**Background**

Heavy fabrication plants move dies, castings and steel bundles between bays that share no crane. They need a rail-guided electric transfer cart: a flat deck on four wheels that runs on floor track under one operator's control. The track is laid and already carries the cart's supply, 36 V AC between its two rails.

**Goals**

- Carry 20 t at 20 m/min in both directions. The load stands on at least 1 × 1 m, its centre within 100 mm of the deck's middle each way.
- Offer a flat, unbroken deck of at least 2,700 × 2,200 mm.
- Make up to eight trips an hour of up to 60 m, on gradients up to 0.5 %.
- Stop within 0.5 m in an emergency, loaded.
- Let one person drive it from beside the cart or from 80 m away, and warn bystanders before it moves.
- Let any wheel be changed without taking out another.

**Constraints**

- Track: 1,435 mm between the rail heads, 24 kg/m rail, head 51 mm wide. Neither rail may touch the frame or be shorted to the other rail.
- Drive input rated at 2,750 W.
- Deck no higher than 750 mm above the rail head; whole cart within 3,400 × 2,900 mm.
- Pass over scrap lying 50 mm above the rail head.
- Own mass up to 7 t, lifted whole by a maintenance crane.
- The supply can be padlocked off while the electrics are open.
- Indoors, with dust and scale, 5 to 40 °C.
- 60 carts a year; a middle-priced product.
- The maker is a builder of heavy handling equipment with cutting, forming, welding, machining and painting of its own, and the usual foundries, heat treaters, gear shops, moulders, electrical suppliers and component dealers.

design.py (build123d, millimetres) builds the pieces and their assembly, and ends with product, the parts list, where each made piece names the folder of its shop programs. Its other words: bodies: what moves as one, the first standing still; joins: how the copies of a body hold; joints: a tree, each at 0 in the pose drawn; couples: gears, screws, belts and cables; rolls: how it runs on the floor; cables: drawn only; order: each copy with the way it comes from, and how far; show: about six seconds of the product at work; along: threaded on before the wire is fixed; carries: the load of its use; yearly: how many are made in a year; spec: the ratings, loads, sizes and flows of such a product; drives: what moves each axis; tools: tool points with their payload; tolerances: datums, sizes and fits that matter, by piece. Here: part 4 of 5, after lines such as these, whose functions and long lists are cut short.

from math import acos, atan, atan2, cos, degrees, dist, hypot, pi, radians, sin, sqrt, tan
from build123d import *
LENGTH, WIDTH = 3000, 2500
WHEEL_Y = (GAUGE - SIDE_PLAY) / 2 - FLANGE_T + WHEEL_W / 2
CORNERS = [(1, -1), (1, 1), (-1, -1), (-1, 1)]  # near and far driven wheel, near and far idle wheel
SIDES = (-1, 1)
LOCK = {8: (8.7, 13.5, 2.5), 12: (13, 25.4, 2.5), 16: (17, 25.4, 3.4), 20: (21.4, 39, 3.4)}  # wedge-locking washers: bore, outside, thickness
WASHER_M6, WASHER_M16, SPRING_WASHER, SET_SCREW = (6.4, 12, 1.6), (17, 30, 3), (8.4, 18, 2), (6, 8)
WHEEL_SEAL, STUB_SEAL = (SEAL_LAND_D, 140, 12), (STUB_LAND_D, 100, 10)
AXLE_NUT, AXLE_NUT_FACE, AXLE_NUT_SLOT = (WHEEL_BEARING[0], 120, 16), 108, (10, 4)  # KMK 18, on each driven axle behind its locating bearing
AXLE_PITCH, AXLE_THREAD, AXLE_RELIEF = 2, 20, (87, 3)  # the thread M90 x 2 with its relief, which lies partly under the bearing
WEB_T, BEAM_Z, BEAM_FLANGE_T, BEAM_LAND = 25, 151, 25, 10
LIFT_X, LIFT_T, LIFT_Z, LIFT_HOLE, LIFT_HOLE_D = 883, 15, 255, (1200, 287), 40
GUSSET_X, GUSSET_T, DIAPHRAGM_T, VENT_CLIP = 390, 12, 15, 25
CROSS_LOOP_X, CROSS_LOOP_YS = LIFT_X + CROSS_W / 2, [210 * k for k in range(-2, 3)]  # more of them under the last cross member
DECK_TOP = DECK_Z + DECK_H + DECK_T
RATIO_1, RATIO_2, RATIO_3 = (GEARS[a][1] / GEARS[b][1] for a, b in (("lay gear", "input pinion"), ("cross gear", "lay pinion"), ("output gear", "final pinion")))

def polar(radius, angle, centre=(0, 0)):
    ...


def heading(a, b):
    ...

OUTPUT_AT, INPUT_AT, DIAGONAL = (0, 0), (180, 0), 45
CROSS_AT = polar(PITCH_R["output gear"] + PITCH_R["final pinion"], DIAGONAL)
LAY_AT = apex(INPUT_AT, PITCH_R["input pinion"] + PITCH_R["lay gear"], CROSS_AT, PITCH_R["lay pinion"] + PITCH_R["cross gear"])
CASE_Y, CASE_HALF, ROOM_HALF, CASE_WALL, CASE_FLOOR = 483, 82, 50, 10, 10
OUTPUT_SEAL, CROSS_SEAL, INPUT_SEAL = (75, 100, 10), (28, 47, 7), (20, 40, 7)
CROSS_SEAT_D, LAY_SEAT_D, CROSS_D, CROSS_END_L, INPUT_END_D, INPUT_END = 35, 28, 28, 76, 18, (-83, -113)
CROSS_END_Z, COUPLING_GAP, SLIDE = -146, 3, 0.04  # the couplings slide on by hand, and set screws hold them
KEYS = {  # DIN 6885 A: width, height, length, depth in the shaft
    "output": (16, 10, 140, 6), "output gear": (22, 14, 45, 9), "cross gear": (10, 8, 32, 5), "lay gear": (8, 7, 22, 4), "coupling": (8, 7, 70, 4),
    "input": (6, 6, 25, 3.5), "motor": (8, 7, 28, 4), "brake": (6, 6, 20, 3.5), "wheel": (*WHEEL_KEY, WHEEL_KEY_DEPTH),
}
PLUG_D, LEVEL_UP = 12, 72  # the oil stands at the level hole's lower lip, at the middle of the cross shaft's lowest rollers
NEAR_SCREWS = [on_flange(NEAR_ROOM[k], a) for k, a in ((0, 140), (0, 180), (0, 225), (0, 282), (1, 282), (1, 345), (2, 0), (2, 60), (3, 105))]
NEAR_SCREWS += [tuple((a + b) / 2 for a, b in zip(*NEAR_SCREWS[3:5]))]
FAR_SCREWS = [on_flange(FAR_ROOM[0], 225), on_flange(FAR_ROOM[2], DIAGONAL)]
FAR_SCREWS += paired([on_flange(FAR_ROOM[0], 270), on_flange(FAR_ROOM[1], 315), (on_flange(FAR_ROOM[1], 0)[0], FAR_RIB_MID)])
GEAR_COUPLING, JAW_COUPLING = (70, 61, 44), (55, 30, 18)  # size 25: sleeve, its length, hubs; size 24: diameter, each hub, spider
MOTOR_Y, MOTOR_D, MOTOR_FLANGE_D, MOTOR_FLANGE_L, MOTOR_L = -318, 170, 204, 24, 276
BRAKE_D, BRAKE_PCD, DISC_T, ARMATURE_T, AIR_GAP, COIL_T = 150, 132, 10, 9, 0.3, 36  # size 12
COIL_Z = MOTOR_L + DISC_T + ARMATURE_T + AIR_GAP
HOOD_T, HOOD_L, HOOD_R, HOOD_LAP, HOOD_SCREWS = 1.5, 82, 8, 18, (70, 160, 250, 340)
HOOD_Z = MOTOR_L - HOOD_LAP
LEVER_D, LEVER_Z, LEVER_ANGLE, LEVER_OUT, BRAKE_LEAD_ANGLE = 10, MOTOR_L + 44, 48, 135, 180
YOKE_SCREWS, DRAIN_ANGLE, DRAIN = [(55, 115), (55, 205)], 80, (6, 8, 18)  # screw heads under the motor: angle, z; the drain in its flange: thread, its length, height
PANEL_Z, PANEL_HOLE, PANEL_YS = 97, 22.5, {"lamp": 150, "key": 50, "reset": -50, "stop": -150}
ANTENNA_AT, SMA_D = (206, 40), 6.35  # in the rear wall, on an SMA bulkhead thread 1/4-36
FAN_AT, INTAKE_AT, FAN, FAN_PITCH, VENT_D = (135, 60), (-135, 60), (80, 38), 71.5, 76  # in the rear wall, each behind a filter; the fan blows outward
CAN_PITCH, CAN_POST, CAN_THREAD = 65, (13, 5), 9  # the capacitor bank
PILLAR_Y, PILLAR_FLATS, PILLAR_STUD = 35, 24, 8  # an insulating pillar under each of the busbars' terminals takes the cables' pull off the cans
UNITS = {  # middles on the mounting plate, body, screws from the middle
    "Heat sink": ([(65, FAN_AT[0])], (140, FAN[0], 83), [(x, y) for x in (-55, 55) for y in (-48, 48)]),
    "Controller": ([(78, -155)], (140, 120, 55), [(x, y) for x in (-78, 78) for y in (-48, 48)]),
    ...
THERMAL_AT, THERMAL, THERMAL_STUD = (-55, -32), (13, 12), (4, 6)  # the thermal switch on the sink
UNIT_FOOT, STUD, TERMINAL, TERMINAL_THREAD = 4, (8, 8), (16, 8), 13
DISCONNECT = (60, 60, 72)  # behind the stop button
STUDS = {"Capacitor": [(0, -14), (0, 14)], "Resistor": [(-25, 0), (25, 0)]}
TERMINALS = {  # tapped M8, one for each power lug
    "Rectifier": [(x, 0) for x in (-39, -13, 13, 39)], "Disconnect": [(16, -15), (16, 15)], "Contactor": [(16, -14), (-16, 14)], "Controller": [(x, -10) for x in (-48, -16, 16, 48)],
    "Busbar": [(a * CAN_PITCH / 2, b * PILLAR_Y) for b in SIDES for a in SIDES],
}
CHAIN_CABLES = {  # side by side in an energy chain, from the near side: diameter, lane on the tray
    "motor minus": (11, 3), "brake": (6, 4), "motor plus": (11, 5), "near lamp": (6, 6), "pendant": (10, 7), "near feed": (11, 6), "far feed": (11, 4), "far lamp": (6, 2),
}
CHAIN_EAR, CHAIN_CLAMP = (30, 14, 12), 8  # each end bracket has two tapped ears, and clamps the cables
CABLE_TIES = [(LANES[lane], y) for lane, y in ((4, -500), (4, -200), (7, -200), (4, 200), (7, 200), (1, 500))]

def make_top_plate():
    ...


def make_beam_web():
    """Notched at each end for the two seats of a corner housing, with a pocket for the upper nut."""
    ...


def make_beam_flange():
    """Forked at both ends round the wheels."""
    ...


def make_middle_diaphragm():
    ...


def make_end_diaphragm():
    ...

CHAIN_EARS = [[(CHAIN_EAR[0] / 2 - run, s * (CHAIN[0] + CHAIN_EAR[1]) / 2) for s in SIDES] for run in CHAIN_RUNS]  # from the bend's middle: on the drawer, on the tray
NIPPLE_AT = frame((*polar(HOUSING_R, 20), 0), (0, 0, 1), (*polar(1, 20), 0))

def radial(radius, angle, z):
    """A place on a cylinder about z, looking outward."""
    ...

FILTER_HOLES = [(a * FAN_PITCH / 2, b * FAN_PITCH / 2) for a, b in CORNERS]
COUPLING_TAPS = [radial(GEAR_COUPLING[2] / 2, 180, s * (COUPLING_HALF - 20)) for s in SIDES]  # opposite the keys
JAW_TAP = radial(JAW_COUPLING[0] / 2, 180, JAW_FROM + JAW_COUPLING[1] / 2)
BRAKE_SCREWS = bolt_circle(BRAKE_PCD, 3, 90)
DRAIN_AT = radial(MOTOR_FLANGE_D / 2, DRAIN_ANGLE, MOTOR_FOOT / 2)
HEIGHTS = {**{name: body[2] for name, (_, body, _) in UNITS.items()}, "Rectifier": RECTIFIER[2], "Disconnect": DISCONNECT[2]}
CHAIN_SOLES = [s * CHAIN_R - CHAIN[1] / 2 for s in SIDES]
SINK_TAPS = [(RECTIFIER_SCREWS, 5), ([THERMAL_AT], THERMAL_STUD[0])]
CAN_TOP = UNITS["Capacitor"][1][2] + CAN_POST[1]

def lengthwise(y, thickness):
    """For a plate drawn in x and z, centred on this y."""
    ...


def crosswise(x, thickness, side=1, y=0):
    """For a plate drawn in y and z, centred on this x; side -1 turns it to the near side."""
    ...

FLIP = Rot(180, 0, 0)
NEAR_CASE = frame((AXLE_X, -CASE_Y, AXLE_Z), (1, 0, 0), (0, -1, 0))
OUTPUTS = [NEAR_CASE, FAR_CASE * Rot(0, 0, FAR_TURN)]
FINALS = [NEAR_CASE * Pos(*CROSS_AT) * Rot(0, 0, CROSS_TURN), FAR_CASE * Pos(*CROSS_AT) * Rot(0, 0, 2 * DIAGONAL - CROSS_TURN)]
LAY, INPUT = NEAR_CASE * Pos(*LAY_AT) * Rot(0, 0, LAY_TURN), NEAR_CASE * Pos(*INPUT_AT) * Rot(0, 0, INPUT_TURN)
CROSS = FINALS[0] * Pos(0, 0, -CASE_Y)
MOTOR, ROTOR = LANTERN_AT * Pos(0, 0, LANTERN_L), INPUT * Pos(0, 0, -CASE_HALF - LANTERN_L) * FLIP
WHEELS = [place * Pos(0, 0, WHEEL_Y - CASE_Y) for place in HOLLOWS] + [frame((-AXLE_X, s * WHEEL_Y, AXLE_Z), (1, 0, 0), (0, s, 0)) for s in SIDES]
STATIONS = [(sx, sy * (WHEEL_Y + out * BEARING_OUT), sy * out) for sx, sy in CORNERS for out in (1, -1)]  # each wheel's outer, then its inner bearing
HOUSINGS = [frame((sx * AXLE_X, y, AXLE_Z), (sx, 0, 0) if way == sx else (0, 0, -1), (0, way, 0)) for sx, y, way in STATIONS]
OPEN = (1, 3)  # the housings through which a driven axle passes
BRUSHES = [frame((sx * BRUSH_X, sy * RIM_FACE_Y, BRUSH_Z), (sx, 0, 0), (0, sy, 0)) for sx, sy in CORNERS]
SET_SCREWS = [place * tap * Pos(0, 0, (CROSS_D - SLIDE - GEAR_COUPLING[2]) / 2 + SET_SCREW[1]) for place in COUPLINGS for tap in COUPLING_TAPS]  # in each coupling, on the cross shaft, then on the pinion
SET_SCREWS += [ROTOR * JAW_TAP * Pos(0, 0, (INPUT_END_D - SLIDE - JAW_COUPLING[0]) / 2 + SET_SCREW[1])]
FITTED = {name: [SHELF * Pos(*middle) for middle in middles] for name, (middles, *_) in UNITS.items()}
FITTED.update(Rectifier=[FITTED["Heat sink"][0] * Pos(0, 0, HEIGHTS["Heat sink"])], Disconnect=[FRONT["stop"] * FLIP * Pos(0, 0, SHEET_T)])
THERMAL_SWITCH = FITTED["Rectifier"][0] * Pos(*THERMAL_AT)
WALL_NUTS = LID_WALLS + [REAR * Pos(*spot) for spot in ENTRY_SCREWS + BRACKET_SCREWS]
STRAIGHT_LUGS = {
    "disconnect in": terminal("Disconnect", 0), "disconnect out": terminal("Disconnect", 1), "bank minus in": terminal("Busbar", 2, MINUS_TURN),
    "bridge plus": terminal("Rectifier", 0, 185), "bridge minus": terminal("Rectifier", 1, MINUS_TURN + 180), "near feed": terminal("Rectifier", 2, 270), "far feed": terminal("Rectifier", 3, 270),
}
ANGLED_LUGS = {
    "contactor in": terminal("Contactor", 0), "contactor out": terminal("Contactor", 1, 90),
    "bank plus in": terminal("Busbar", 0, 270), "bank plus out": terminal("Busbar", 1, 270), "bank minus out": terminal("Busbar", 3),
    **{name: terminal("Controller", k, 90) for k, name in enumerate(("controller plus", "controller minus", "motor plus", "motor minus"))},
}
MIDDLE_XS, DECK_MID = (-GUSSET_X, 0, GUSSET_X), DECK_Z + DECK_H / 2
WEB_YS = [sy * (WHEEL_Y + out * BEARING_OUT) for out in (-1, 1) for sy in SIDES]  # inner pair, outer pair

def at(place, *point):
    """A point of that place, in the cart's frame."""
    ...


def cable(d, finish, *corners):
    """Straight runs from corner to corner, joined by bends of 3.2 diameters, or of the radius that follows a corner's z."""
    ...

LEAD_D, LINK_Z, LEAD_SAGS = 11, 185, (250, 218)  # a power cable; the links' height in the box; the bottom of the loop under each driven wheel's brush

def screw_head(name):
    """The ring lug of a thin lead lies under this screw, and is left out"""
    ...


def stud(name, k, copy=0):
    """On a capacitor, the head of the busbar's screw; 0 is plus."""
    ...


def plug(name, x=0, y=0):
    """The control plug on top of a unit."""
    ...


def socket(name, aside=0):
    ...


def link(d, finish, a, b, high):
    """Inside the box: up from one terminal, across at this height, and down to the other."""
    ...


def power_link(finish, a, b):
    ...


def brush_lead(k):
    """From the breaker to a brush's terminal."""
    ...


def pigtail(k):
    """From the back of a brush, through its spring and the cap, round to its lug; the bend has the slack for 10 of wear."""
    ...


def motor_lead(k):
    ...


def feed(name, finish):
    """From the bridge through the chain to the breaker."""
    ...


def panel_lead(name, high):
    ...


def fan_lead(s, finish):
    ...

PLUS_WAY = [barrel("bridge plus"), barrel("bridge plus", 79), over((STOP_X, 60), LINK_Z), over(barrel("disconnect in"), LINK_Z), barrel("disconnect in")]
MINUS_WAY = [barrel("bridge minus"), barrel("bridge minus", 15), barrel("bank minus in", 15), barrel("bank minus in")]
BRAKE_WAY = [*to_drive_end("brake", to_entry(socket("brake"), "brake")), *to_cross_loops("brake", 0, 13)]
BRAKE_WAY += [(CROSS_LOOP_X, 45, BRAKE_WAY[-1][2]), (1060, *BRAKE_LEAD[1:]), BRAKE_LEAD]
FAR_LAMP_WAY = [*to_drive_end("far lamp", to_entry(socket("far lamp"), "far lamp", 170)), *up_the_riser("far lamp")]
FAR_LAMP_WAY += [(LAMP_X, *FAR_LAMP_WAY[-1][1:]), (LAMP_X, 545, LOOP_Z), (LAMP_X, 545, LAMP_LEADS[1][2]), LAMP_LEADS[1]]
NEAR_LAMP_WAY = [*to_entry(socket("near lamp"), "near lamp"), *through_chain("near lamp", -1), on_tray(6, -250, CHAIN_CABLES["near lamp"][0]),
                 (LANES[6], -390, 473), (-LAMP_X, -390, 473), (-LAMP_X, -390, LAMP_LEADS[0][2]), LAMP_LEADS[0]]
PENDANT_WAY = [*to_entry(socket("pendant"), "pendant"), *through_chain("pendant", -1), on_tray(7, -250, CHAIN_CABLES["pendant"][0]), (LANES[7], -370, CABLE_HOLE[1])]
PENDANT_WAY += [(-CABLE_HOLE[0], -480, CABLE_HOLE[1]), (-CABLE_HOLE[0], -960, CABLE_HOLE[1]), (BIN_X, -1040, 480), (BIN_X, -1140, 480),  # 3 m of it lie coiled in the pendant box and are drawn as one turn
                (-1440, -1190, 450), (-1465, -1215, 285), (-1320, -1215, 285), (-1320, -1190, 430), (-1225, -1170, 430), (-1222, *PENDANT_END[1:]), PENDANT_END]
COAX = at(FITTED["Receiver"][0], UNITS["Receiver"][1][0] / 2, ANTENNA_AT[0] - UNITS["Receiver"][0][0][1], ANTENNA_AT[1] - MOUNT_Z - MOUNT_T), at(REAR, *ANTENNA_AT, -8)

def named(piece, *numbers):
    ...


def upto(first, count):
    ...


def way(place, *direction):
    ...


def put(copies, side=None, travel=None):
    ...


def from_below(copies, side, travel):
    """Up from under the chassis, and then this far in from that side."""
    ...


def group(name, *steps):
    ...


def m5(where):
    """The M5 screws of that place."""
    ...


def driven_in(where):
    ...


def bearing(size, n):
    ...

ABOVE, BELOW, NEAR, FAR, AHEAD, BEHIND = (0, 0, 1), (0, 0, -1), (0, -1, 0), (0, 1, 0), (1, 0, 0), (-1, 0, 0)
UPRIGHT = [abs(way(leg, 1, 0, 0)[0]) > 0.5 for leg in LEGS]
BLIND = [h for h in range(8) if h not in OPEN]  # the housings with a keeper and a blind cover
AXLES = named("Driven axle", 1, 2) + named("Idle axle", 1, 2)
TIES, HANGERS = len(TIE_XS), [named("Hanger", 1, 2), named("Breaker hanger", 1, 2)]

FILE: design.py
TRAY_TIES, CROSS_LOOPS = named("Cable tie", upto(1, len(CABLE_TIES))), named("Cable loop", upto(7, len(CROSS_LOOP_YS)))

CHASSIS_ORDER = [  # the chassis lies upside down until the wheel sets and the drive are in
    put("Top plate-1"), put(named("Beam web", 1, 2), BELOW, 400), put(named("Cross member", upto(1, 5)), BELOW, 400),
    put(named("Head rail", upto(1, 5)), BELOW, 450), put("Cable tray-1", BELOW, 400),
    put(named("Middle diaphragm", upto(1, 6)) + named("End diaphragm", upto(1, 4)), BELOW, 400), put(named("Beam web", 3, 4), BELOW, 400),
    put(named("Seat", [n + 1 for n in range(16) if not UPRIGHT[n]]), BELOW, 300), put(named("Beam flange", 1, 2), BELOW, 50),
    *[put(named("Seat", [n + 1 for n in upto(first, 8) if UPRIGHT[n]]), BELOW, 300) for first in (0, 8)], put(named("Seat knee", upto(1, 8)), BELOW, 80),
    *[step for k, side in enumerate((NEAR, FAR)) for step in (
        put(named("Gusset", k + 1, k + 3) + named("Lifting plate", k + 1, k + 3), side, 400), put(named("Web rib", k + 1, k + 3), side, 400), put(f"Side member-{k + 1}", side, 50))],
    put("End member-1", BEHIND, 50), put("End member-2", AHEAD, 50),
    put(named("Conduit", 1, 2) + named("Torque pad", 1, 2) + named("Lamp bracket", 1, 2) + ["Switch tab-1"] + CROSS_LOOPS, BELOW, 450),
    put(named("Cable loop", 1, 2, 3), FAR, 60), put(named("Cable loop", 4, 5, 6), NEAR, 60),
    put(named("Torque bracket", upto(1, 4)) + HANGERS[0] + HANGERS[1] + named("Guard hanger", 1, 2) + named("Strap", 1, 2), BELOW, 450),
    put(named("Hold-down strip", 1, 2), BELOW, 200), put(named("Cradle rail", 1, 2), BELOW, 200),
    put("Cradle lip-1", BELOW, 150), put(named("Deck pad", upto(1, 4)), ABOVE, 30), put(named("Deck pin", 1, 2), ABOVE, 40),
    put("Grommet-1", FAR, 60), put("Grommet-2", NEAR, 60), put(named("Conduit bush", 1, 3), BEHIND, 30), put(named("Conduit bush", 2, 4), AHEAD, 30),
    group("pendant box", put("Pendant box-1"), put("Pendant box end-1", BEHIND, 20), put("Pendant box end-2", AHEAD, 20)),
    put("@pendant box", NEAR, 200), {"put": named("Strap bolt", upto(1, 4)), "path": [[0, -30, 0], [0, 0, 100]]}, put(named("Strap nut", upto(1, 4)), FAR, 30),
]


def wheel_set(k):
    out, steps = way(WHEELS[k]), []
    for h in (2 * k, 2 * k + 1):
        side = way(HOUSINGS[h])
        race = [put(bearing("Wheel", h + 1), side, 300)]
        steps += [group(f"housing {h + 1}", put(f"Corner housing-{h + 1}"), put(f"Housing seal-{h + 1}", way(HOUSINGS[h], 0, 0, -1), 30), put(f"Grease nipple-{h + 1}", way(HOUSINGS[h] * NIPPLE_AT), 30)),
                  put(f"@housing {h + 1}", side, 300), *([put(f"Locating ring-{h}", side, 300), *race, put(f"Locating ring-{h + 1}", side, 250)] if h % 2 else race)]
        if h in OPEN:
            n = OPEN.index(h) + 1
            steps += [put(f"Axle nut-{n}", side, 250), put(f"Open cover-{n}", side, 250), put(f"Cover seal-{n}", side, 200)]
        else:
            n = BLIND.index(h) + 1
            steps += [put(f"{name}-{n}", side, 70) for name in ("Keeper", "Keeper washer", "Keeper bolt", "Blind cover")]
        steps.append(put(named("Cover bolt", upto(4 * h + 1, 4)), side, 50))
    return group(f"wheel set {k + 1}", put(AXLES[k]), put(f"Insulating washer-{2 * k + 2}", out, 230), put(f"Insulating key-{k + 1}", way(WHEELS[k], 1, 0, 0), 50),
                 put(f"Insulating sleeve-{k + 1}", out, 230), put(f"Wheel-{k + 1}", out, 230), put(f"Insulating washer-{2 * k + 1}", out, 100), put(f"Axle spacer-{k + 1}", out, 100), *steps)


def on_bearings(name, size, first, out, *steps):
    return group(name, *steps, put(bearing(size, first), out, 130), put(bearing(size, first + 1), [-v for v in out], 130))


def gear_case(k, halves, shafts, screws, *more):
    """The shafts are meshed aside, then the two halves close over their bearings."""
    out, inward, n = (NEAR, FAR)[k], (FAR, NEAR)[k], k + 1
    wheel = [put("Cross gear key-1", way(FINALS[0], 1, 0, 0), 30), put("Cross gear-1", FAR, 140), put("Cross ring-1", FAR, 180)] if k == 0 else []
    return group(f"gear case {n}",
                 on_bearings(f"output {n}", "Output", 2 * k + 1, out, put(f"Hollow shaft-{n}"), put(f"Output gear key-{n}", way(OUTPUTS[k], 1, 0, 0), 30), put(f"Output gear-{n}", out, 100),
                             put(f"Output ring-{n}", out, 50)),
                 put(f"@output {n}"),
                 on_bearings(f"final {n}", "Cross", 2 * k + 1, out, put(f"Final pinion-{n}"), *wheel), put(f"@final {n}", way(NEAR_CASE, *polar(1, DIAGONAL), 0), 150), *shafts,
                 put(halves[0], out, 120), put(named("Case dowel", upto(2 * k + 1, 2)), inward, 40), put(halves[1], inward, 180),
                 put(named("Case screw", screws), out, 100), put(named("Case nut", screws), inward, 100), put(f"Torque bush-{n}", out, 80),
                 put([f"Output seal-{2 * k + 1}", f"Large cap-{n}", *named("Oil plug", upto(5 * k + 1, 3))], out, 40),
                 put([f"Output seal-{2 * k + 2}", f"Cross seal-{n}", *named("Oil plug", upto(5 * k + 4, 2)), f"Breather-{n}"], inward, 80),
                 put(f"Coupling key-{n}", way(FINALS[k], 1, 0, 0), 20), *more)


MOTOR_ORDER = group(
    "motor", put(["Motor flange-1", "Motor stator-1", "Motor armature-1", *bearing("Motor front", 1), *bearing("Motor tail", 1)]),
    put("Motor drain-1", way(MOTOR * DRAIN_AT), 20), put("Motor key-1", way(ROTOR, 1, 0, 0), 20), put("Circlip-1", FAR, 40), put("Brake key-1", way(ROTOR, 1, 0, 0), 20),
    put(["Brake hub-1", "Brake disc-1", "Brake plate-1", "Brake coil-1"], FAR, 60), put(named("Brake screw", 1, 2, 3), FAR, 80), put("Circlip-2", FAR, 40), put("Brake hood-1", FAR, 100),
    put("Hood grommet-1", way(MOTOR * radial(1, BRAKE_LEAD_ANGLE, 0)), 20),
    *driven_in("hood"), put("Release lever-1", way(MOTOR * radial(1, LEVER_ANGLE, 0)), 40))
REDUCER_ORDER = gear_case(
    0, ["Reducer case-1", "Reducer cover-1"],
    [on_bearings("lay", "Lay", 1, NEAR, put("Lay pinion-1"), put("Lay gear key-1", way(LAY, 1, 0, 0), 20), put("Lay gear-1", NEAR, 100), put("Lay sleeve-1", NEAR, 60), put("Lay ring-1", FAR, 30)),
     put("@lay", way(NEAR_CASE, *polar(1, heading(CROSS_AT, LAY_AT)), 0), 150),
     on_bearings("input", "Input", 1, NEAR, put("Input pinion-1")), put("@input", way(NEAR_CASE, *polar(1, heading(LAY_AT, INPUT_AT)), 0), 150)],
    upto(1, len(NEAR_SCREWS)),
    put(named("Small cap", 1, 3), NEAR, 30), put(["Small cap-2", "Input seal-1"], FAR, 110), put("Input key-1", way(INPUT, 1, 0, 0), 20))
LANTERN_ORDER = [put("Jaw coupling-1", FAR, 40), put("Set screw-5", way(SET_SCREWS[4]), 25), put("Lantern-1", FAR, 150), *[put(named(name, upto(1, 4)), FAR, 160) for name in ("Lantern washer", "Lantern screw")],
                 MOTOR_ORDER, put("@motor", FAR, 80), *[put(named(name, upto(5, 6)), FAR, 360) for name in ("Lantern washer", "Lantern screw")]]
LEVEL_LEGS, UPRIGHT_LEGS = ([n + 1 for n in range(16) if UPRIGHT[n] == upright] for upright in (False, True))
SLID_BACK = CROSS_END_L + COUPLING_GAP
DRIVE_ORDER = [  # each wheel set is lowered into its seats alone; the cross shaft joins the driven ones there
    *[from_below(named("Housing nut", [n + 1 for n in range(16) if STATIONS[n // 2][2] == s]), (0, s, 0), 75) for s in SIDES], put(named("Seat shim", LEVEL_LEGS), BELOW, 300),
    group("near drive", wheel_set(0), put("@wheel set 1"), put("Output key-1", way(WHEELS[0], 1, 0, 0), 30), REDUCER_ORDER, put("@gear case 1", FAR, 200),
          *[put(name, FAR, 70) for name in ("Stub keeper-1", "Keeper washer-7", "Keeper bolt-7")], *LANTERN_ORDER, put("Gear coupling-1", FAR, 360)),
    put("@near drive", BELOW, 500),
    group("cross shaft", put("Cross shaft-1"), put(named("Coupling key", 3, 4), way(CROSS, 1, 0, 0), 20), put("Gear coupling-2", FAR, 90)),
    {"put": ["@cross shaft"], "path": [[0, SLID_BACK, 0], [-120, 0, 0], [0, 0, -450]]},
    group("far drive", wheel_set(1), put("@wheel set 2"), put("Output key-2", way(WHEELS[1], 1, 0, 0), 30),
          gear_case(1, named("Final case", 1, 2), [], upto(len(NEAR_SCREWS) + 1, len(FAR_SCREWS))), put("@gear case 2", NEAR, 200),
          *[put(name, NEAR, 70) for name in ("Stub keeper-2", "Keeper washer-8", "Keeper bolt-8")]),
    {**put("@far drive", BELOW, 500), "aside": {"Gear coupling-2": [0, -SLID_BACK, 0]}},
    wheel_set(2), put("@wheel set 3", BELOW, 500), wheel_set(3), put("@wheel set 4", BELOW, 500), put(named("Seat shim", UPRIGHT_LEGS), BELOW, 300),
    *[put(named(name, LEVEL_LEGS), BELOW, 100) for name in ("Housing washer", "Housing bolt")],
    *[put(named(name, legs), side, 100) for name in ("Housing washer", "Housing bolt") for legs, side in ((UPRIGHT_LEGS[:4], AHEAD), (UPRIGHT_LEGS[4:], BEHIND))],
    put(named("Set screw", upto(1, 4)), way(SET_SCREWS[0]), 25),
    *[step for k, (inward, out) in enumerate(((FAR, NEAR), (NEAR, FAR))) for step in (
        from_below(named("Torque washer", 4 * k + 1, 4 * k + 2), (SIDES[k], 0, -1), 21), put(f"Torque washer-{4 * k + 4}", inward, 40),
        put(f"Torque bolt-{k + 1}", inward, 150),
        *[{"put": [name], "path": [[0, 32 * SIDES[k], 0], [30 * SIDES[k], 0, 0], [0, 0, -500]]} for name in (f"Torque washer-{4 * k + 3}", f"Torque nut-{k + 1}")])],
    group("guard back", put("Guard back-1"), put(named("Guard nut", 1, 2), BEHIND, 20)), {"put": ["@guard back"], "path": [[-170, 0, 0], [0, 0, -450]]},
    {"put": ["Guard front-1"], "path": [[45, 0, 45], [109, 0, 0], [0, 0, -55], [100, 0, 0]]}, put(named("Guard screw", 1, 2), AHEAD, 200),
]


def brush_set(k):
    n, out, tab = k + 1, way(BRUSHES[k]), way(BRUSHES[k], 1, 0, 0)
    inward = [-v for v in out]
    return [group(f"brush {n}", put(f"Brush holder-{n}"), put(f"Brush block-{n}", tab, 20), *[put(named(name, 2 * k + 1, 2 * k + 2), tab, 40) for name in ("Holder washer", "Holder screw")],
                  put(f"Carbon brush-{n}", inward, 80), put(f"Brush spring-{n}", inward, 50), put(f"Brush cap-{n}", inward, 30),
                  *[put(named(name, n, n + 4), inward, 40) for name in ("Cable lug", "Terminal washer", "Terminal screw")]),
            {"put": [f"@brush {n}"], "path": [[10 * v for v in inward], [0, 0, -250]]}, put(named("Tab screw", 2 * k + 1, 2 * k + 2), tab, 40)]


def lugs_on(straight, angled, side):
    """These power lugs, then their washers and screws."""
    screws = [*straight, *[len(STRAIGHT_LUGS) + n for n in angled]]
    return [put(named("Straight lug", straight) + named("Angled lug", angled), side, 30), *[put(named(name, screws), side, 40) for name in ("Power washer", "Power screw")]]


BOX_ORDER = [
    group("control box", put("Control box-1"), put(named("Corner bead", upto(1, 4)), ABOVE, 220), put(named("Floor nut", 1, 2), ABOVE, 220), put(named("Plate post", upto(1, 4)), BELOW, 30),
          *[put(f"Wall nut-{n}", way(wall, 0, 0, -1), 20) for n, wall in enumerate(WALL_NUTS, 1)], put(named("Filter nut", upto(1, 4)), BEHIND, 20),
          *[step for k, (out, inward) in enumerate(((NEAR, FAR), (FAR, NEAR))) for step in (put(f"Runner-{k + 1}", out, 20), put(named("Runner screw", upto(3 * k + 1, 3)), inward, 30))],
          group("panel", put("Mounting plate-1"), put(named("Board post", upto(1, 6)), BELOW, 30), put(named("Busbar pillar", upto(1, 4)), ABOVE, 20),
                put([copy for name in UNITS for copy in named(name, upto(1, len(FITTED[name])))], ABOVE, 120),
                put(["Rectifier-1", "Thermal switch-1"], ABOVE, 80), put(m5("units"), ABOVE, 130), put(named("Busbar", 1, 2), ABOVE, 20), put(m5("busbars"), ABOVE, 30),
                put("Relay board-1", ABOVE, 110), put(named("Board screw", upto(1, 6)), ABOVE, 110), *lugs_on(upto(3, len(STRAIGHT_LUGS) - 2), upto(1, len(ANGLED_LUGS)), ABOVE)),
          put("@panel", ABOVE, 220), put(named("Screw M6", upto(1, 4)), ABOVE, 220),
          group("disconnect", put("Disconnect-1"), *lugs_on((1, 2), (), AHEAD)), put("@disconnect", ABOVE, 200),
          put("Fan-1", ABOVE, 200), put(named("Filter", 1, 2), AHEAD, 20), put(named("Filter screw", upto(1, 8)), AHEAD, 30),
          put(named("Legend plate", 1, 2, 3), BEHIND, 20), put(["Pilot lamp-1", "Key switch-1", "Reset button-1", "Stop button-1"], BEHIND, 60),
          *[{"put": [f"Panel nut-{n}"], "path": [[48, 0, 0], [0, aside, 0], [0, 0, 200]]} for n, aside in ((1, 15), (2, 15), (3, -15))],
          put(["Cable entry-1", "Chain bracket-1"], AHEAD, 20), put(m5("entry") + m5("chain bracket"), AHEAD, 30), put("Antenna-1", AHEAD, 20), put("Antenna nut-1", BEHIND, 15),
          group("lid", put("Box lid-1"), put("Lid gasket-1", BELOW, 30)), put("@lid", ABOVE, 40), *driven_in("lid")),
    {"put": ["Energy chain-1"], "in_place": "threaded"}, *driven_in("fixed end"), put("Breaker-1", BELOW, 300),
    *[{"put": named("Breaker screw", upto(2 * k + 1, 2)), "path": [[0, 30, 0], [30 * s, 0, 0], [0, 0, -400]]} for k, s in enumerate(SIDES)],
    {"put": TRAY_TIES, "in_place": "tied"},
    put("@control box", BEHIND, 800), *driven_in("moving end"), put("Runner screw-7", NEAR, 30), put("Runner screw-8", FAR, 30), put(named("Screw M6", 5, 6), BELOW, 100),
    *[step for k in range(4) for step in brush_set(k)], put(named("Warning lamp", 1, 2), BELOW, 300), put(named("Lamp screw", upto(1, 4)), BELOW, 300),
    {"put": ["Pendant-1"], "path": [[0, -20, 20], [0, 0, 200], [300, 0, 0], [0, 0, -450]]},
]
DECK_ORDER = [
    group("upper deck", put("Deck plate-1"), put(named("Deck beam", 1, 2), BELOW, 150), put(named("Middle rib", upto(1, 5)) + named("End rib", upto(1, 10)), BELOW, 150),
          put(named("Rib tie", upto(1, 4 * TIES)) + named("Rim tie", upto(1, 2 * TIES)), BELOW, 150), put(named("Side rim", 1, 2), BELOW, 150), put(named("End rim", 1, 2), BELOW, 150),
          put(named("Deck lug", 1, 3), NEAR, 30), put(named("Deck lug", 2, 4), FAR, 30)),
    put("@upper deck", ABOVE, 80), *[put(named(name, upto(1, 8)), BELOW, 600) for name in ("Deck washer", "Deck bolt")],
]


# ================================================================ joins
def joined(how, *pairs):
    return [[a, b, how] for a, b in pairs]


def each(copies, to):
    return [(copy, to) for copy in copies]


def web_of(h):
    return f"Beam web-{h // 2 % 2 + (1 if h % 2 else 3)}"


WELDS = joined(  # MAG fillet welds
    "weld",
    *each(named("Beam web", upto(1, 4)) + named("Cross member", upto(1, 5)) + named("Side member", 1, 2) + named("End member", 1, 2) + named("Gusset", upto(1, 4))
          + named("Lifting plate", upto(1, 4)) + named("Torque pad", 1, 2) + named("Head rail", upto(1, 5)) + named("Deck pad", upto(1, 4)), "Top plate-1"),
    *[pair for k in (0, 1) for pair in each(named("Torque bracket", upto(2 * k + 1, 2)), f"Torque pad-{k + 1}") + each(HANGERS[k], f"Head rail-{k + 1}")],
    *each(named("Strap", 1, 2), "Head rail-3"), *each(named("Beam web", 1, 2) + HANGERS[0] + HANGERS[1], "Cable tray-1"), *each(CROSS_LOOPS, "Cross member-5"),
    *[pair for k in (0, 1) for pair in [(f"Guard hanger-{k + 1}", f"Head rail-{k + 4}"), *each(named("Cable loop", upto(3 * k + 1, 3)), f"Beam web-{k + 1}")]],
    *[pair for k in (0, 1) for web in named("Beam web", k + 1, k + 3) for pair in each(
        named("Middle diaphragm", upto(3 * k + 1, 3)) + named("End diaphragm", k + 1, k + 3) + [f"Beam flange-{k + 1}", *named("End member", 1, 2)], web)],
    *[pair for k in (0, 1) for pair in each(named("Cross member", upto(1, 5)), f"Beam web-{k + 1}") + each(named("Cross member", 1, 2, 3), f"Conduit-{k + 1}")
      + each(named("Gusset", k + 1, k + 3) + named("Lifting plate", k + 1, k + 3) + named("Web rib", k + 1, k + 3), f"Beam web-{k + 3}")
      + each(named("Gusset", k + 1, k + 3) + named("Lifting plate", k + 1, k + 3) + named("End member", 1, 2), f"Side member-{k + 1}")
      + each(HANGERS[k] + ["Cradle lip-1", f"Hold-down strip-{k + 1}"], f"Cradle rail-{k + 1}") + each(HANGERS[k], f"Hold-down strip-{k + 1}")
      + [(f"Lamp bracket-{k + 1}", f"End member-{k + 1}"), (f"Pendant box end-{k + 1}", "Pendant box-1")]],
    *[(f"Seat-{n + 1}", web_of(n // 2)) for n in range(16)], *[(f"Seat-{n + 1}", f"Seat knee-{n // 2 + 1}") for n in range(16) if UPRIGHT[n]],
    *[(f"Seat knee-{h + 1}", f"Beam flange-{h // 2 % 2 + 1}") for h in range(8)], ("Switch tab-1", "End member-2"),
    *each(named("Deck beam", 1, 2) + named("Middle rib", upto(1, 5)) + named("End rib", upto(1, 10)) + named("Rib tie", upto(1, 4 * TIES)) + named("Rim tie", upto(1, 2 * TIES))
          + named("Side rim", 1, 2) + named("End rim", 1, 2), "Deck plate-1"),
    *[pair for k in (0, 1) for pair in each(named("Middle rib", upto(1, 5)) + named("End rib", upto(5 * k + 1, 5)), f"Deck beam-{k + 1}") + each(named("End rib", upto(5 * k + 1, 5)), f"End rim-{k + 1}")
      + each(named("Deck beam", 1, 2) + named("End rim", 1, 2) + named("Deck lug", k + 1, k + 3) + named("Rim tie", upto(TIES * k + 1, TIES)), f"Side rim-{k + 1}")
      + each(named("Rim tie", upto(TIES * k + 1, TIES)), f"Middle rib-{4 * k + 1}")],
    *[(f"Rib tie-{n + 1}", f"Middle rib-{n // TIES + k}") for n in range(4 * TIES) for k in (1, 2)])
HALVES = ["Reducer case-1", "Reducer cover-1", *named("Final case", 1, 2)]
PRESS_FITS = joined(  # seals, caps, bushes, grommets and dowels are drawn at the size of their bores
    "press",
    *[pair for k in range(4) for pair in [(f"Insulating sleeve-{k + 1}", AXLES[k]), (f"Wheel-{k + 1}", f"Insulating sleeve-{k + 1}"), *each(named("Wheel bearing inner", 2 * k + 1, 2 * k + 2), AXLES[k]),
                                          (f"Output bearing inner-{k + 1}", f"Hollow shaft-{k // 2 + 1}"), (f"Cross bearing inner-{k + 1}", f"Final pinion-{k // 2 + 1}"), (f"Output seal-{k + 1}", HALVES[k])]],
    *[(f"Housing seal-{n}", f"Corner housing-{n}") for n in upto(1, 8)], *[(f"Deck pin-{n}", f"Deck pad-{n}") for n in (1, 2)],
    *[pair for k in (0, 1) for pair in [(f"Cover seal-{k + 1}", f"Open cover-{k + 1}"), (f"Cross seal-{k + 1}", HALVES[2 * k + 1]), (f"Large cap-{k + 1}", HALVES[2 * k]), (f"Torque bush-{k + 1}", HALVES[2 * k]),
                                        (f"Lay bearing inner-{k + 1}", "Lay pinion-1"), (f"Input bearing inner-{k + 1}", "Input pinion-1"), (f"Small cap-{k + 1}", HALVES[k]),
                                        (f"Output gear-{k + 1}", f"Hollow shaft-{k + 1}"), (f"Guard nut-{k + 1}", "Guard back-1"),
                                        *each(named("Conduit bush", 2 * k + 1, 2 * k + 2), f"Conduit-{k + 1}"), (f"Grommet-{k + 1}", f"Beam web-{2 * k + 1}"),
                                        *each(named("Case dowel", 2 * k + 1, 2 * k + 2), HALVES[2 * k])]],
    ("Small cap-3", HALVES[0]), ("Input seal-1", HALVES[1]), ("Hood grommet-1", "Brake hood-1"),
    ("Cross gear-1", "Final pinion-1"), ("Lay gear-1", "Lay pinion-1"), ("Brake hub-1", "Motor armature-1"),
    *each(named("Floor nut", 1, 2) + named("Wall nut", upto(1, len(WALL_NUTS))) + named("Filter nut", upto(1, 4)) + named("Plate post", upto(1, 4)), "Control box-1"), *each(named("Board post", upto(1, 6)), "Mounting plate-1"))


# ================================================================ product
def made(material, finish, *pieces):
    return {name: {"folder": name.lower().replace(" ", "_").replace("-", "_"), "material": material, "finish": finish} for name in pieces}


def bought(what, finish, material, grams, threads=(), **more):
    return {"bought": what, "finish": finish, "material": material, "grams": grams, **({"threads": list(threads)} if threads else {}), **more}


def thread(male, d, pitch, place, length):
    """From a place along its -z."""
    return {"male": male, "d": d, "pitch": pitch, "from": at(place, 0, 0, 0), "to": at(place, 0, 0, -length)}


def terminal_threads(name):
    return [thread(False, 8, 1.25, Pos(*spot, HEIGHTS[name] + TERMINAL[1]), TERMINAL_THREAD) for spot in TERMINALS[name]]


def rings(size, what, grams):
    return {f"{size} bearing {side}": bought(what, "steel", "bearing steel 100Cr6", round(grams * share)) for side, share in (("inner", 0.3), ("outer", 0.7))}


def seal(size, grams, kind="lip seal DIN 3760"):
    return bought(f"{kind} {size[0]}x{size[1]}x{size[2]} NBR", "black rubber", "rubber NBR", grams)


def lock_washer(d, grams):
    return bought("wedge-locking washer pair M{}, {}x{}x{}".format(d, *LOCK[d]), "zinc steel", "steel C45", grams)


def key(name):
    return bought("parallel key DIN 6885 A {}x{}x{}".format(*KEYS[name][:3]), "steel", "steel C45", round(KEYS[name][0] * KEYS[name][1] * KEYS[name][2] * 0.0074))


def wheel_body(k):
    ends = [BLIND.index(h) + 1 for h in (2 * k, 2 * k + 1) if h in BLIND]
    gearing = [f"{name}-{k + 1}" for name in ("Axle nut", "Hollow shaft", "Output gear", "Output ring", "Output gear key", "Output key", "Stub keeper")]
    gearing = [*gearing, f"Keeper washer-{k + 7}", f"Keeper bolt-{k + 7}", *named("Output bearing inner", upto(2 * k + 1, 2))] if k < 2 else []
    return [f"Wheel-{k + 1}", AXLES[k], f"Insulating sleeve-{k + 1}", f"Insulating key-{k + 1}", f"Axle spacer-{k + 1}", *named("Insulating washer", upto(2 * k + 1, 2)),
            *named("Wheel bearing inner", upto(2 * k + 1, 2)), *named("Keeper", ends), *named("Keeper washer", ends), *named("Keeper bolt", ends), *gearing]


def hinge(name, place):
    return {"name": name, "type": "hinge", "on": "chassis", "moves": name, "at": at(place, 0, 0, 0), "axis": [0, 1, 0]}


YELLOW, BLUE, GREY = "#eec61e paint", "#3a78c8 paint", "#cfd1d3 paint"
WHEEL_NAMES = ["near driven wheel", "far driven wheel", "near idle wheel", "far idle wheel"]
MOTOR_NAME, BRAKE_NAME = "DC traction motor 36 V 2.2 kW S2 1500 rpm 76 A, flange mounted", "spring-applied motor brake size 12 with hand release, 23 N m, 24 V 40 W coil"
MOTOR_RPM, MOTOR_TORQUE, EFFICIENCY, PAYLOAD_KG = 1500, 14, 0.9, 20000
RATIO = RATIO_1 * RATIO_2 * RATIO_3
PANEL_THREAD = [thread(True, 22, 1, Pos(), 15)]

product = {
    "name": "20T rail-powered transfer cart",
    "yearly": 60,
    "pieces": {
        **made("mild steel S235", YELLOW, "Top plate", "Beam web", "Middle diaphragm", "End diaphragm", "Beam flange", "Cross member", "Gusset", "Lifting plate", "Side member", "End member",
               "Seat", "Seat knee", "Web rib", "Conduit", "Cable loop", "Guard hanger", "Torque pad", "Torque bracket", "Lamp bracket", "Switch tab", "Head rail", "Hanger", "Cradle rail", "Cradle lip", "Strap",
               "Breaker hanger", "Cable tray", "Hold-down strip", "Deck pad", "Deck plate", "Side rim", "End rim", "Deck beam", "Middle rib", "End rib", "Rib tie", "Rim tie", "Deck lug"),
        "Wheel": bought("single-flange crane wheel 500 x 130, cast steel ZG55, tread hardened to 340 HB, bore 116 H7 with keyway 28", "steel", "cast steel", 124600, inside="#c22a22 paint"),
        **made("alloy steel 42CrMo4", "blackened steel", "Driven axle", "Idle axle"),
        **made("phenolic laminate", "#8a5a2b plastic", "Insulating sleeve", "Insulating key", "Insulating washer", "Brush block"),
        **made("steel C45", "blackened steel", "Deck pin", "Axle spacer", "Hollow shaft", "Cross shaft"),
        **made("ductile iron", "black paint", "Corner housing"),
        **made("mild steel S235", "black paint", "Blind cover", "Open cover"),
        **made("mild steel S235", "zinc steel", "Keeper", "Stub keeper", "Mounting plate", "Runner"),
        **made("galvanised steel DX51D", "zinc steel", "Seat shim"),
        **made("steel DC01", "steel", "Locating ring", "Lay ring"),
        **made("steel C45", "steel", "Lay sleeve", "Output ring", "Cross ring"),
        **made("cast iron", BLUE, "Reducer case", "Reducer cover", "Final case", "Lantern"),
        **made("case-hardening steel 16MnCr5", "steel", "Output gear", "Final pinion", "Cross gear", "Lay pinion", "Lay gear", "Input pinion"),
        **made("steel DC01", "#a9abae paint", "Brake hood"),
        **made("steel DC01", "black paint", "Guard back", "Guard front"),
        **made("steel DC01", GREY, "Control box", "Box lid", "Chain bracket"),
        **made("steel DC01", "#38a4ea paint", "Pendant box", "Pendant box end"),
        **made("brass C360", "brass", "Brush holder", "Brush cap"),
        **made("copper", "tin", "Busbar"),
        **made("stainless steel 304", "steel", "Brush spring"),
        **made("FR4", "green plastic", "Relay board"),
        **{name: {"bought": size} for name, size in {  # screws with neither a lock nut nor a locking washer go in with thread-locking compound
            "Deck bolt": "ISO4017 M12x45", "Keeper bolt": "ISO4017 M16x45", "Housing nut": "ISO4032 M20",
            "Case dowel": "ISO2338 8x40", "Case screw": "ISO4762 M8x40", "Case nut": "ISO7040 M8", "Torque bolt": "ISO4017 M16x140", "Torque nut": "ISO7040 M16",
            "Torque washer": "ISO7089 M16", "Set screw": "ISO4026 M6x8", "Power screw": "ISO4017 M8x16", "Breaker screw": "ISO4762 M6x10",
            "Lantern screw": "ISO4762 M8x30", "Brake screw": "ISO4762 M6x60", "Holder screw": "ISO4762 M6x20", "Holder washer": "ISO7089 M6",
            "Terminal screw": "ISO4762 M6x25", "Terminal washer": "ISO7089 M6", "Tab screw": "ISO4762 M6x25", "Screw M6": "ISO4762 M6x12", "Guard screw": "ISO4762 M6x16", "Guard nut": "CLINCH M6",
            "Screw M5": "ISO4762 M5x10", "Lamp screw": "ISO4762 M5x12", "Board screw": "ISO4762 M3x6", "Filter screw": "ISO4762 M4x16", "Filter nut": "CLINCH M4", "Runner screw": "ISO4762 M6x10",
            "Floor nut": "CLINCH M6", "Wall nut": "CLINCH M5", "Plate post": "STANDOFF M6x12", "Board post": "STANDOFF M3x16", "Strap bolt": "ISO4017 M8x25", "Strap nut": "ISO7040 M8"}.items()},
        "Cover bolt": {"bought": "ISO4017 M10x30", "finish": "blackened steel"}, "Housing bolt": {"bought": "ISO4017 M20x90", "finish": "blackened steel"},
        "Lantern washer": lock_washer(8, 2), "Deck washer": lock_washer(12, 7), "Keeper washer": lock_washer(16, 7), "Housing washer": lock_washer(20, 21),
        "Axle nut": bought("bearing lock nut KMK 18, M90x2, 120x16, with locking device", "blackened steel", "steel C45", 540, [thread(False, AXLE_NUT[0], AXLE_PITCH, Pos(0, 0, AXLE_NUT[2]), AXLE_NUT[2])]),
        **rings("Wheel", "spherical roller bearing 22218, 90x160x40", 3400), **rings("Output", "ball bearing 6015, 75x115x20", 650), **rings("Cross", "cylindrical roller bearing NJ 206 E, 30x62x16, C0 36 kN", 210),
        **rings("Lay", "sealed ball bearing 6205-2RS, 25x52x15", 130), **rings("Input", "ball bearing 6204, 20x47x14", 110),
        "Housing seal": seal(WHEEL_SEAL, 130), "Cover seal": seal(STUB_SEAL, 55), "Output seal": seal(OUTPUT_SEAL, 65), "Cross seal": seal(CROSS_SEAL, 14), "Input seal": seal(INPUT_SEAL, 12),
        "Large cap": bought("sealing end cap 47x7 NBR", "black rubber", "rubber NBR", 18), "Small cap": bought("sealing end cap 40x7 NBR", "black rubber", "rubber NBR", 14),
        "Grommet": bought("split strain-relief bush for a 30 hole, grips a cable of 10", "black rubber", "rubber EPDM", 22),
        "Hood grommet": bought("rubber grommet for a 12 hole, bore 6", "black rubber", "rubber EPDM", 1), "Conduit bush": bought("push-in end bush for 1 1/2 inch conduit", "black plastic", "PA6", 10),
        "Output key": key("output"), "Output gear key": key("output gear"), "Cross gear key": key("cross gear"), "Lay gear key": key("lay gear"), "Input key": key("input"), "Coupling key": key("coupling"),
        "Motor key": key("motor"), "Brake key": key("brake"),
        "Grease nipple": bought("grease nipple DIN 71412 A M8x1", "zinc steel", "free-cutting steel 11SMnPb30", 6, [thread(True, 8, 1, Pos(), 6)]),
        "Oil plug": bought("taper plug DIN 906 M12x1.5 with sealant", "zinc steel", "free-cutting steel 11SMnPb30", 7, [thread(True, PLUG_D, 1.5, Pos(), CASE_FLOOR)]),
        "Breather": bought("gearbox breather M12x1.5 with sealant", "brass", "brass C360", 25, [thread(True, PLUG_D, 1.5, Pos(), 9)]),
        "Torque bush": bought("rubber-metal bush 16x55x80, 18 kN radial", "black rubber", "mild steel S235", 710),
        "Gear coupling": bought("crowned-tooth gear coupling size 25 with long hubs, 600 N m, bores 28", "blackened steel", "steel C45", 2000,
                                [thread(False, SET_SCREW[0], 1, tap, (GEAR_COUPLING[2] - CROSS_D) / 2) for tap in COUPLING_TAPS]),
        "Jaw coupling": bought("elastic jaw coupling size 24, bores 18 and 24", "aluminium", "aluminium 6061-T6", 380, [thread(False, SET_SCREW[0], 1, JAW_TAP, (JAW_COUPLING[0] - INPUT_END_D) / 2)]),
        "Motor flange": bought(MOTOR_NAME, "#3f8ae0 paint", "aluminium A356", 1800, [thread(False, DRAIN[0], 1, DRAIN_AT, DRAIN[1] + 3)]),
        "Motor drain": bought("condensate drain plug M6", "black plastic", "PA6", 1, [thread(True, DRAIN[0], 1, Pos(), DRAIN[1])]),
        "Motor stator": bought(MOTOR_NAME, "#a9abae paint", "mild steel S235", 20000, [thread(False, 6, 1, Pos(*spot, MOTOR_L), 16) for spot in BRAKE_SCREWS]
                               + [thread(False, 5, 0.8, radial(MOTOR_D / 2 - HOOD_T - 0.1, a, HOOD_Z + HOOD_LAP / 2), 11) for a in HOOD_SCREWS]),
        "Motor armature": bought(MOTOR_NAME, "copper", "steel C45", 13000), **rings("Motor front", MOTOR_NAME, 130), **rings("Motor tail", MOTOR_NAME, 110),
        "Brake hub": bought(BRAKE_NAME, "steel", "steel C45", 200), "Brake disc": bought(BRAKE_NAME, "#6b5d4f plastic", "aluminium 6061-T6", 240),
        "Brake plate": bought(BRAKE_NAME, "steel", "mild steel S235", 1000),
        "Brake coil": bought(BRAKE_NAME, "zinc steel", "mild steel S235", 3900, [thread(False, LEVER_D, 1.5, radial(BRAKE_D / 2, LEVER_ANGLE, LEVER_Z - COIL_Z), 18)]),
        "Circlip": bought("retaining ring DIN 471 20x1.2", "blackened steel", "spring steel", 1.3, flexible=True),
        "Release lever": bought("hand-release rod M10 for the brake", "chrome", "steel C45", 45, [thread(True, LEVER_D, 1.5, Pos(), 15)]),
        "Carbon brush": bought("copper-graphite carbon brush J164 25x32x36, 160 A, with a 25 mm2 pigtail", "#3a302c plastic", "copper", 190),
        "Cable lug": bought("angled tubular cable lug 25 mm2 M6", "tin", "copper", 18),
        "Straight lug": bought("tubular cable lug 35 mm2 M8", "tin", "copper", 22), "Angled lug": bought("angled tubular cable lug 35 mm2 M8", "tin", "copper", 26),
        "Power washer": bought("conical spring washer DIN 6796 M8, {}x{}x{}".format(*SPRING_WASHER), "zinc steel", "spring steel", 3),
        "Warning lamp": bought("sounder warning lamp 24 V 5 W", "#d8571e plastic", "PC", 350),
        "Breaker": bought("enclosed two-pole circuit breaker 150 A 80 V, motor delay, IP54, with twin line terminals, six glands and a padlockable rotary handle", "grey plastic", "PC V0", 2100),
        "Disconnect": bought("emergency disconnect switch 250 A 80 V, latching, with auxiliary contact", "black plastic", "PA6-GF30 V0", 480, [thread(False, 22, 1, FLIP, 16), *terminal_threads("Disconnect")]),
        "Resistor": bought("aluminium-clad resistor 2.2 ohm 100 W with thermal fuse", "aluminium", "aluminium 6063-T6", 190),
        "Heat sink": bought("aluminium tunnel heat sink 80x83x140 with plenum, 0.25 K/W at 30 m3/h", "aluminium", "aluminium 6063-T6", 1110,
                            [thread(False, d, {4: 0.7, 5: 0.8}[d], Pos(*spot, HEIGHTS["Heat sink"]), 10) for spots, d in SINK_TAPS for spot in spots]),
        "Thermal switch": bought("thermal switch 24 V 6 A, opens at 85 C, with M4 stud", "brass", "brass C360", 8, [thread(True, THERMAL_STUD[0], 0.7, Pos(), THERMAL_STUD[1])]),
        "Rectifier": bought("bridge rectifier module 200 A 200 V", "black plastic", "PBT-GF30", 420, terminal_threads("Rectifier")),
        "Controller": bought("four-quadrant DC motor controller 24 to 60 V, 150 A, motor limit set to 137 A, with ramps, start delay, braking chopper, contactor and brake outputs, 5 k speed input",
                             "#2b2d31 paint", "aluminium A380", 1700, terminal_threads("Controller")),
        "Busbar pillar": bought("insulating pillar M8 x 105 with stud and brass insert", "#a8281e plastic", "PA6-GF30 V0", 85,
                                [thread(True, 8, 1.25, Pos(), PILLAR_STUD), thread(False, 8, 1.25, Pos(0, 0, CAN_TOP), TERMINAL_THREAD)]),
        "Capacitor": bought("smoothing capacitor 47000 uF 80 V, ripple 20 A, with foot clamp", "#1d3f8f plastic", "aluminium 1050-H14", 520,
                            [thread(False, 5, 0.8, Pos(*post, CAN_TOP), CAN_THREAD) for post in STUDS["Capacitor"]]),
        "Contactor": bought("DC main contactor 200 A, 24 V 10 W coil", "black plastic", "PA6-GF30 V0", 650, terminal_threads("Contactor")),
        "Receiver": bought("radio remote receiver 24 V 2 W, 100 m, with monitored stop relay, two direction relays and speed output", "#e0a418 plastic", "ABS", 180),
        "Antenna": bought("stub antenna 433 MHz with SMA bulkhead", "black plastic", "ABS", 12, [thread(True, SMA_D, 0.706, Pos(), 8)]),
        "Antenna nut": bought("SMA bulkhead nut 1/4-36", "brass", "brass C360", 0.6, [thread(False, SMA_D, 0.706, Pos(0, 0, 3), 3)]),
        "Converter": bought("DC converter, 14 to 72 V in, 24 V 5 A out, fused", "aluminium", "aluminium A380", 300),
        "Fan": bought("fan 80x80x38 24 V 10 W, 250 Pa, with M4 inserts", "black plastic", "PBT-GF30", 170, [thread(False, 4, 0.7, Pos(*spot, FAN[1]), 10) for spot in FILTER_HOLES]),
        "Filter": bought("louvred fan filter 80 with mat, IP54", "grey plastic", "ABS", 45),
        "Lid gasket": bought("self-adhesive closed-cell EPDM foam tape 10x3", "black rubber", "foam", 7),
        "Corner bead": bought("bead of polyurethane seam sealer", "grey rubber", "TPU", 12),
        "Legend plate": bought("legend plate 22 mm, 30x48", "#dcdedf plastic", "ABS", 2),
        "Pilot lamp": bought("pilot lamp 22 mm 24 V 0.5 W", "#b5242c plastic", "PC", 20, PANEL_THREAD),
        "Key switch": bought("key selector 22 mm 24 V 6 A, three positions", "black plastic", "PA6-GF30", 70, PANEL_THREAD),
        "Reset button": bought("push button 22 mm 24 V 6 A", "#d2343a plastic", "PA6-GF30", 35, PANEL_THREAD),
        "Stop button": bought("mushroom head 50 for the emergency disconnect, M22x1", "#d2343a plastic", "PA6-GF30", 60, PANEL_THREAD),
        "Panel nut": bought("panel nut M22x1", "black plastic", "PA6-GF30", 3, [thread(False, 22, 1, Pos(0, 0, 6), 6)]),

        "Cable entry": bought("split cable entry plate 147x58 with eight strain-relief grommets, IP54", "black plastic", "PA6", 110),
        "Energy chain": bought("energy chain 115x25 inside, R55, with strain-relief end brackets", "black plastic", "PA6-GF30", 620,
                               [thread(False, 5, 0.8, Pos(*ear, sole) * FLIP, CHAIN_EAR[2]) for ears, sole in zip(CHAIN_EARS, CHAIN_SOLES) for ear in ears]),
        "Cable tie": bought("cable tie 4.8 x 160", "black plastic", "PA6", 1),
        "Pendant": bought("pendant station with two hold-to-run keys, 5 k speed knob and emergency stop, 24 V", "#f0c020 plastic", "ABS", 450),
    },
    "bodies": {
        "chassis": ["Top plate-1"],
        **{name: wheel_body(k) for k, name in enumerate(WHEEL_NAMES)},
        "cross shaft": ["Cross shaft-1", "Cross gear-1", "Cross ring-1", "Cross gear key-1", *named("Final pinion", 1, 2), *named("Gear coupling", 1, 2), *named("Coupling key", upto(1, 4)),
                        *named("Set screw", upto(1, 4)), *named("Cross bearing inner", upto(1, 4))],
        "lay shaft": ["Lay pinion-1", "Lay gear-1", "Lay gear key-1", "Lay sleeve-1", "Lay ring-1", *named("Lay bearing inner", 1, 2)],
        "rotor": ["Motor armature-1", "Input pinion-1", "Input key-1", "Jaw coupling-1", "Set screw-5", "Motor key-1", "Brake key-1", "Brake hub-1", "Brake disc-1", "Motor front bearing inner-1",
                  "Motor tail bearing inner-1", *named("Input bearing inner", 1, 2), *named("Circlip", 1, 2)],
    },
    "joins": [*WELDS, *PRESS_FITS, *joined("glue", ("Lid gasket-1", "Box lid-1"), *each(named("Corner bead", upto(1, 4)), "Control box-1")), ["Pendant-1", "Pendant box-1", "rests"],
              *joined("tie", *each(TRAY_TIES, "Cable tray-1")), *joined("snap", *each(named("Circlip", 1, 2), "Motor armature-1"))],
    "joints": [*[hinge(name, place) for name, place in zip(WHEEL_NAMES, WHEELS)], hinge("cross shaft", CROSS), hinge("lay shaft", LAY), hinge("rotor", ROTOR)],
    "couples": [
        {"follows": "cross shaft", "drive": WHEEL_NAMES[0], "ratio": -RATIO_3, "between": ["Final pinion-1", "Output gear-1"]},
        {"follows": WHEEL_NAMES[1], "drive": "cross shaft", "ratio": -1 / RATIO_3, "between": ["Output gear-2", "Final pinion-2"]},
        {"follows": "lay shaft", "drive": "cross shaft", "ratio": -RATIO_2, "between": ["Lay pinion-1", "Cross gear-1"]},
        {"follows": "rotor", "drive": "lay shaft", "ratio": -RATIO_1, "between": ["Input pinion-1", "Lay gear-1"]},
    ],
    "rolls": {"along": [1, 0, 0], "wheels": [[name, f"Wheel-{k + 1}"] for k, name in enumerate(WHEEL_NAMES)], "driven_by": WHEEL_NAMES[0]},
    # The one motor turns both driven wheels, and their torque is listed together on the near one
    "drives": [{"joint": WHEEL_NAMES[0], "by": ["Motor stator-1", "Motor armature-1"], "rated": round(MOTOR_TORQUE * RATIO * EFFICIENCY), "peak": round(1.8 * MOTOR_TORQUE * RATIO * EFFICIENCY),
                "speed": round(MOTOR_RPM * 6 / RATIO, 1), "brake": True}],
    "tools": [{"on": "Deck plate-1", "at": [0, 0, DECK_TOP], "payload_kg": PAYLOAD_KG}],
    # The rated load is spread over a square metre or more; a foot that carries over 2 t stands on a rib.
    "carries": [{"on": ["Deck plate-1"], "newtons": round(PAYLOAD_KG * 9.81)}],
    # Supply:
    #   36 V AC, 190 A: floor transformer of 6.8 kVA with its own breaker, rails, wheel rims, two brushes a rail (25 mm2 each), two-pole breaker 150 A, bridge rectifier.
    #     The bridge draws 116 A rms at the motor's rated power, and 150 A at the 3.6 kW to which the controller holds its input; peak torque is for starting.
    #     The breaker is the isolator. It is fixed to the chassis and the rail leads end in it; only its two feeds (35 mm2) go through the energy chain to the drawer.
    #     The leads of both driven wheels run in the far conduit, so that their fields cancel. A brush and its lead bear the whole current when the other wheel loses contact.
    #     The bridge loses 150 W at rated power and 200 W at the limit, which warm its sink by 38 and 50 K.
    #   DC link, about 40 V at full power and 50 V idle: bridge, emergency disconnect, main contactor, five capacitors (18 A of ripple each), controller.
    #     The links are 35 mm2 in silicone, good for 200 A. A resistor across the contactor charges the capacitors with 23 A at most; a second takes the braking energy.
    #   24 V DC, 5 A: converter on the capacitors; it feeds the relay board through a 4 A fuse.
    #   No mains comes on board, and the frame is insulated from both rails and carries no current.
    # Loads and inputs:
    #   Motor, 76 A rated and 137 A peak, which spares the cross shaft's couplings: the controller's outputs, two 25 mm2 cores through the near conduit.
    #   Contactor (0.4 A) and brake (1.7 A, through the near conduit): plus from the run relay, minus from the controller. It closes the contactor once the link is charged,
    #     lifts the brake when the motor has torque, and lets it fall at the end of the stopping ramp or on a fault.
    #   Stop button: opens the disconnect. Its auxiliary contact, the sink's thermal switch, the pendant's stop and, in radio mode, the receiver's stop relay are in series with the run relay;
    #     opening one drops the contactor and sets the brake. The receiver's relay also opens when the signal is lost.
    #     Three single cores make the stop socket's loop: from its first pin to the auxiliary contact, on to the thermal switch, and back to its second pin.
    #   Key switch: pendant, off or radio. It feeds only that station, and takes the speed signal from it.
    #   Reset button: latches the run relay, but only while no direction is asked for. Pilot lamp: the run relay. Fan (0.4 A): 24 V.
    #   Pendant keys or radio receiver: the forward and reverse relays; both at once is stop. The transmitter stays with the operator and is left out.
    #   Both sounder lamps (0.2 A each; the far one through the far conduit): either direction signal. The controller starts a second later.
    # Each lead to the relay board is drawn as one cable round its two to eight cores
    "cables": [
        *[lead(k) for lead in (brush_lead, pigtail) for k in range(4)], motor_lead(0), motor_lead(1),
        feed("near feed", "brown plastic"), feed("far feed", "blue plastic"), cable(LEAD_D, "red plastic", *PLUS_WAY), cable(LEAD_D, "black plastic", *MINUS_WAY),
        power_link("red plastic", "disconnect out", "contactor in"), power_link("red plastic", "contactor out", "bank plus in"),
        power_link("red plastic", "bank plus out", "controller plus"), power_link("black plastic", "bank minus out", "controller minus"),
        link(3, "red plastic", screw_head("contactor in"), stud("Resistor", 1), 128), link(3, "red plastic", screw_head("contactor out"), stud("Resistor", 0), 128),
        *[link(3, "black plastic", stud("Resistor", k, 1), plug("Controller", 45 + 12 * k, 54), 90) for k in (0, 1)],
        link(3, "red plastic", stud("Capacitor", 0), plug("Converter", -32), 141), link(3, "black plastic", stud("Capacitor", 1), plug("Converter", -42), 147),
        link(4, "grey plastic", plug("Converter", 30), socket("supply"), 149), link(4, "grey plastic", socket("contactor"), plug("Contactor", 14, 16), 149),
        link(4, "grey plastic", socket("controller"), plug("Controller", 0, 50), 151), link(4, "grey plastic", socket("radio"), plug("Receiver", -20), 70),
        link(4, "grey plastic", socket("stop", -2), at(FITTED["Disconnect"][0], DISCONNECT[0] / 2, 0, 25), 155), link(3, "grey plastic", socket("stop", 2), at(THERMAL_SWITCH, 0, 0, THERMAL[1]), 123),
        link(3, "grey plastic", at(FITTED["Disconnect"][0], DISCONNECT[0] / 2, 0, 35), at(THERMAL_SWITCH, 4, 0, THERMAL[1]), 176),
        fan_lead(-1, "red plastic"), fan_lead(1, "black plastic"),
        *[panel_lead(name, high) for name, high in (("lamp", PANEL_Z), ("key", 65), ("reset", 149))],
        cable(3, "black plastic", *COAX),
        *[cable(CHAIN_CABLES[name][0], finish, *route) for name, finish, route in (
            ("brake", "black rubber", BRAKE_WAY), ("far lamp", "black rubber", FAR_LAMP_WAY), ("near lamp", "black rubber", NEAR_LAMP_WAY), ("pendant", "white plastic", PENDANT_WAY))],
    ],
    "order": [*CHASSIS_ORDER, *DRIVE_ORDER, *BOX_ORDER, *DECK_ORDER],
    "show": [{"move": {WHEEL_NAMES[0]: 220}, "seconds": 3}, {"move": {WHEEL_NAMES[0]: 0}, "seconds": 3}],
    # The reducer's halves are a match-marked pair: centred on their bores and screwed together, they have their dowel holes reamed and their eye bored as one.
    "tolerances": {"together": [["Reducer case", "Reducer cover"]]},
    "spec": {"grams": 5900000, "size": [LENGTH, None, DECK_TOP], "volts": 36, "watts": 2750},
}

if __name__ == "__main__":
    def copies(piece, places):
        return [place * piece for place in places]

    assembly = Compound(children=[
        make_top_plate(),  # Top plate-1
        *copies(make_beam_web(), [lengthwise(y, WEB_T) for y in WEB_YS]),  # Beam web
        *copies(make_middle_diaphragm(), [crosswise(x, DIAPHRAGM_T, y=s * WHEEL_Y) for s in SIDES for x in MIDDLE_XS]),  # Middle diaphragm
        *copies(make_end_diaphragm(), [crosswise(sx * (LIFT_X + LIFT_T / 2), DIAPHRAGM_T, y=sy * WHEEL_Y) for sx, sy in CORNERS]),  # End diaphragm
        *copies(make_beam_flange(), [Pos(0, s * WHEEL_Y, BEAM_Z) for s in SIDES]),  # Beam flange
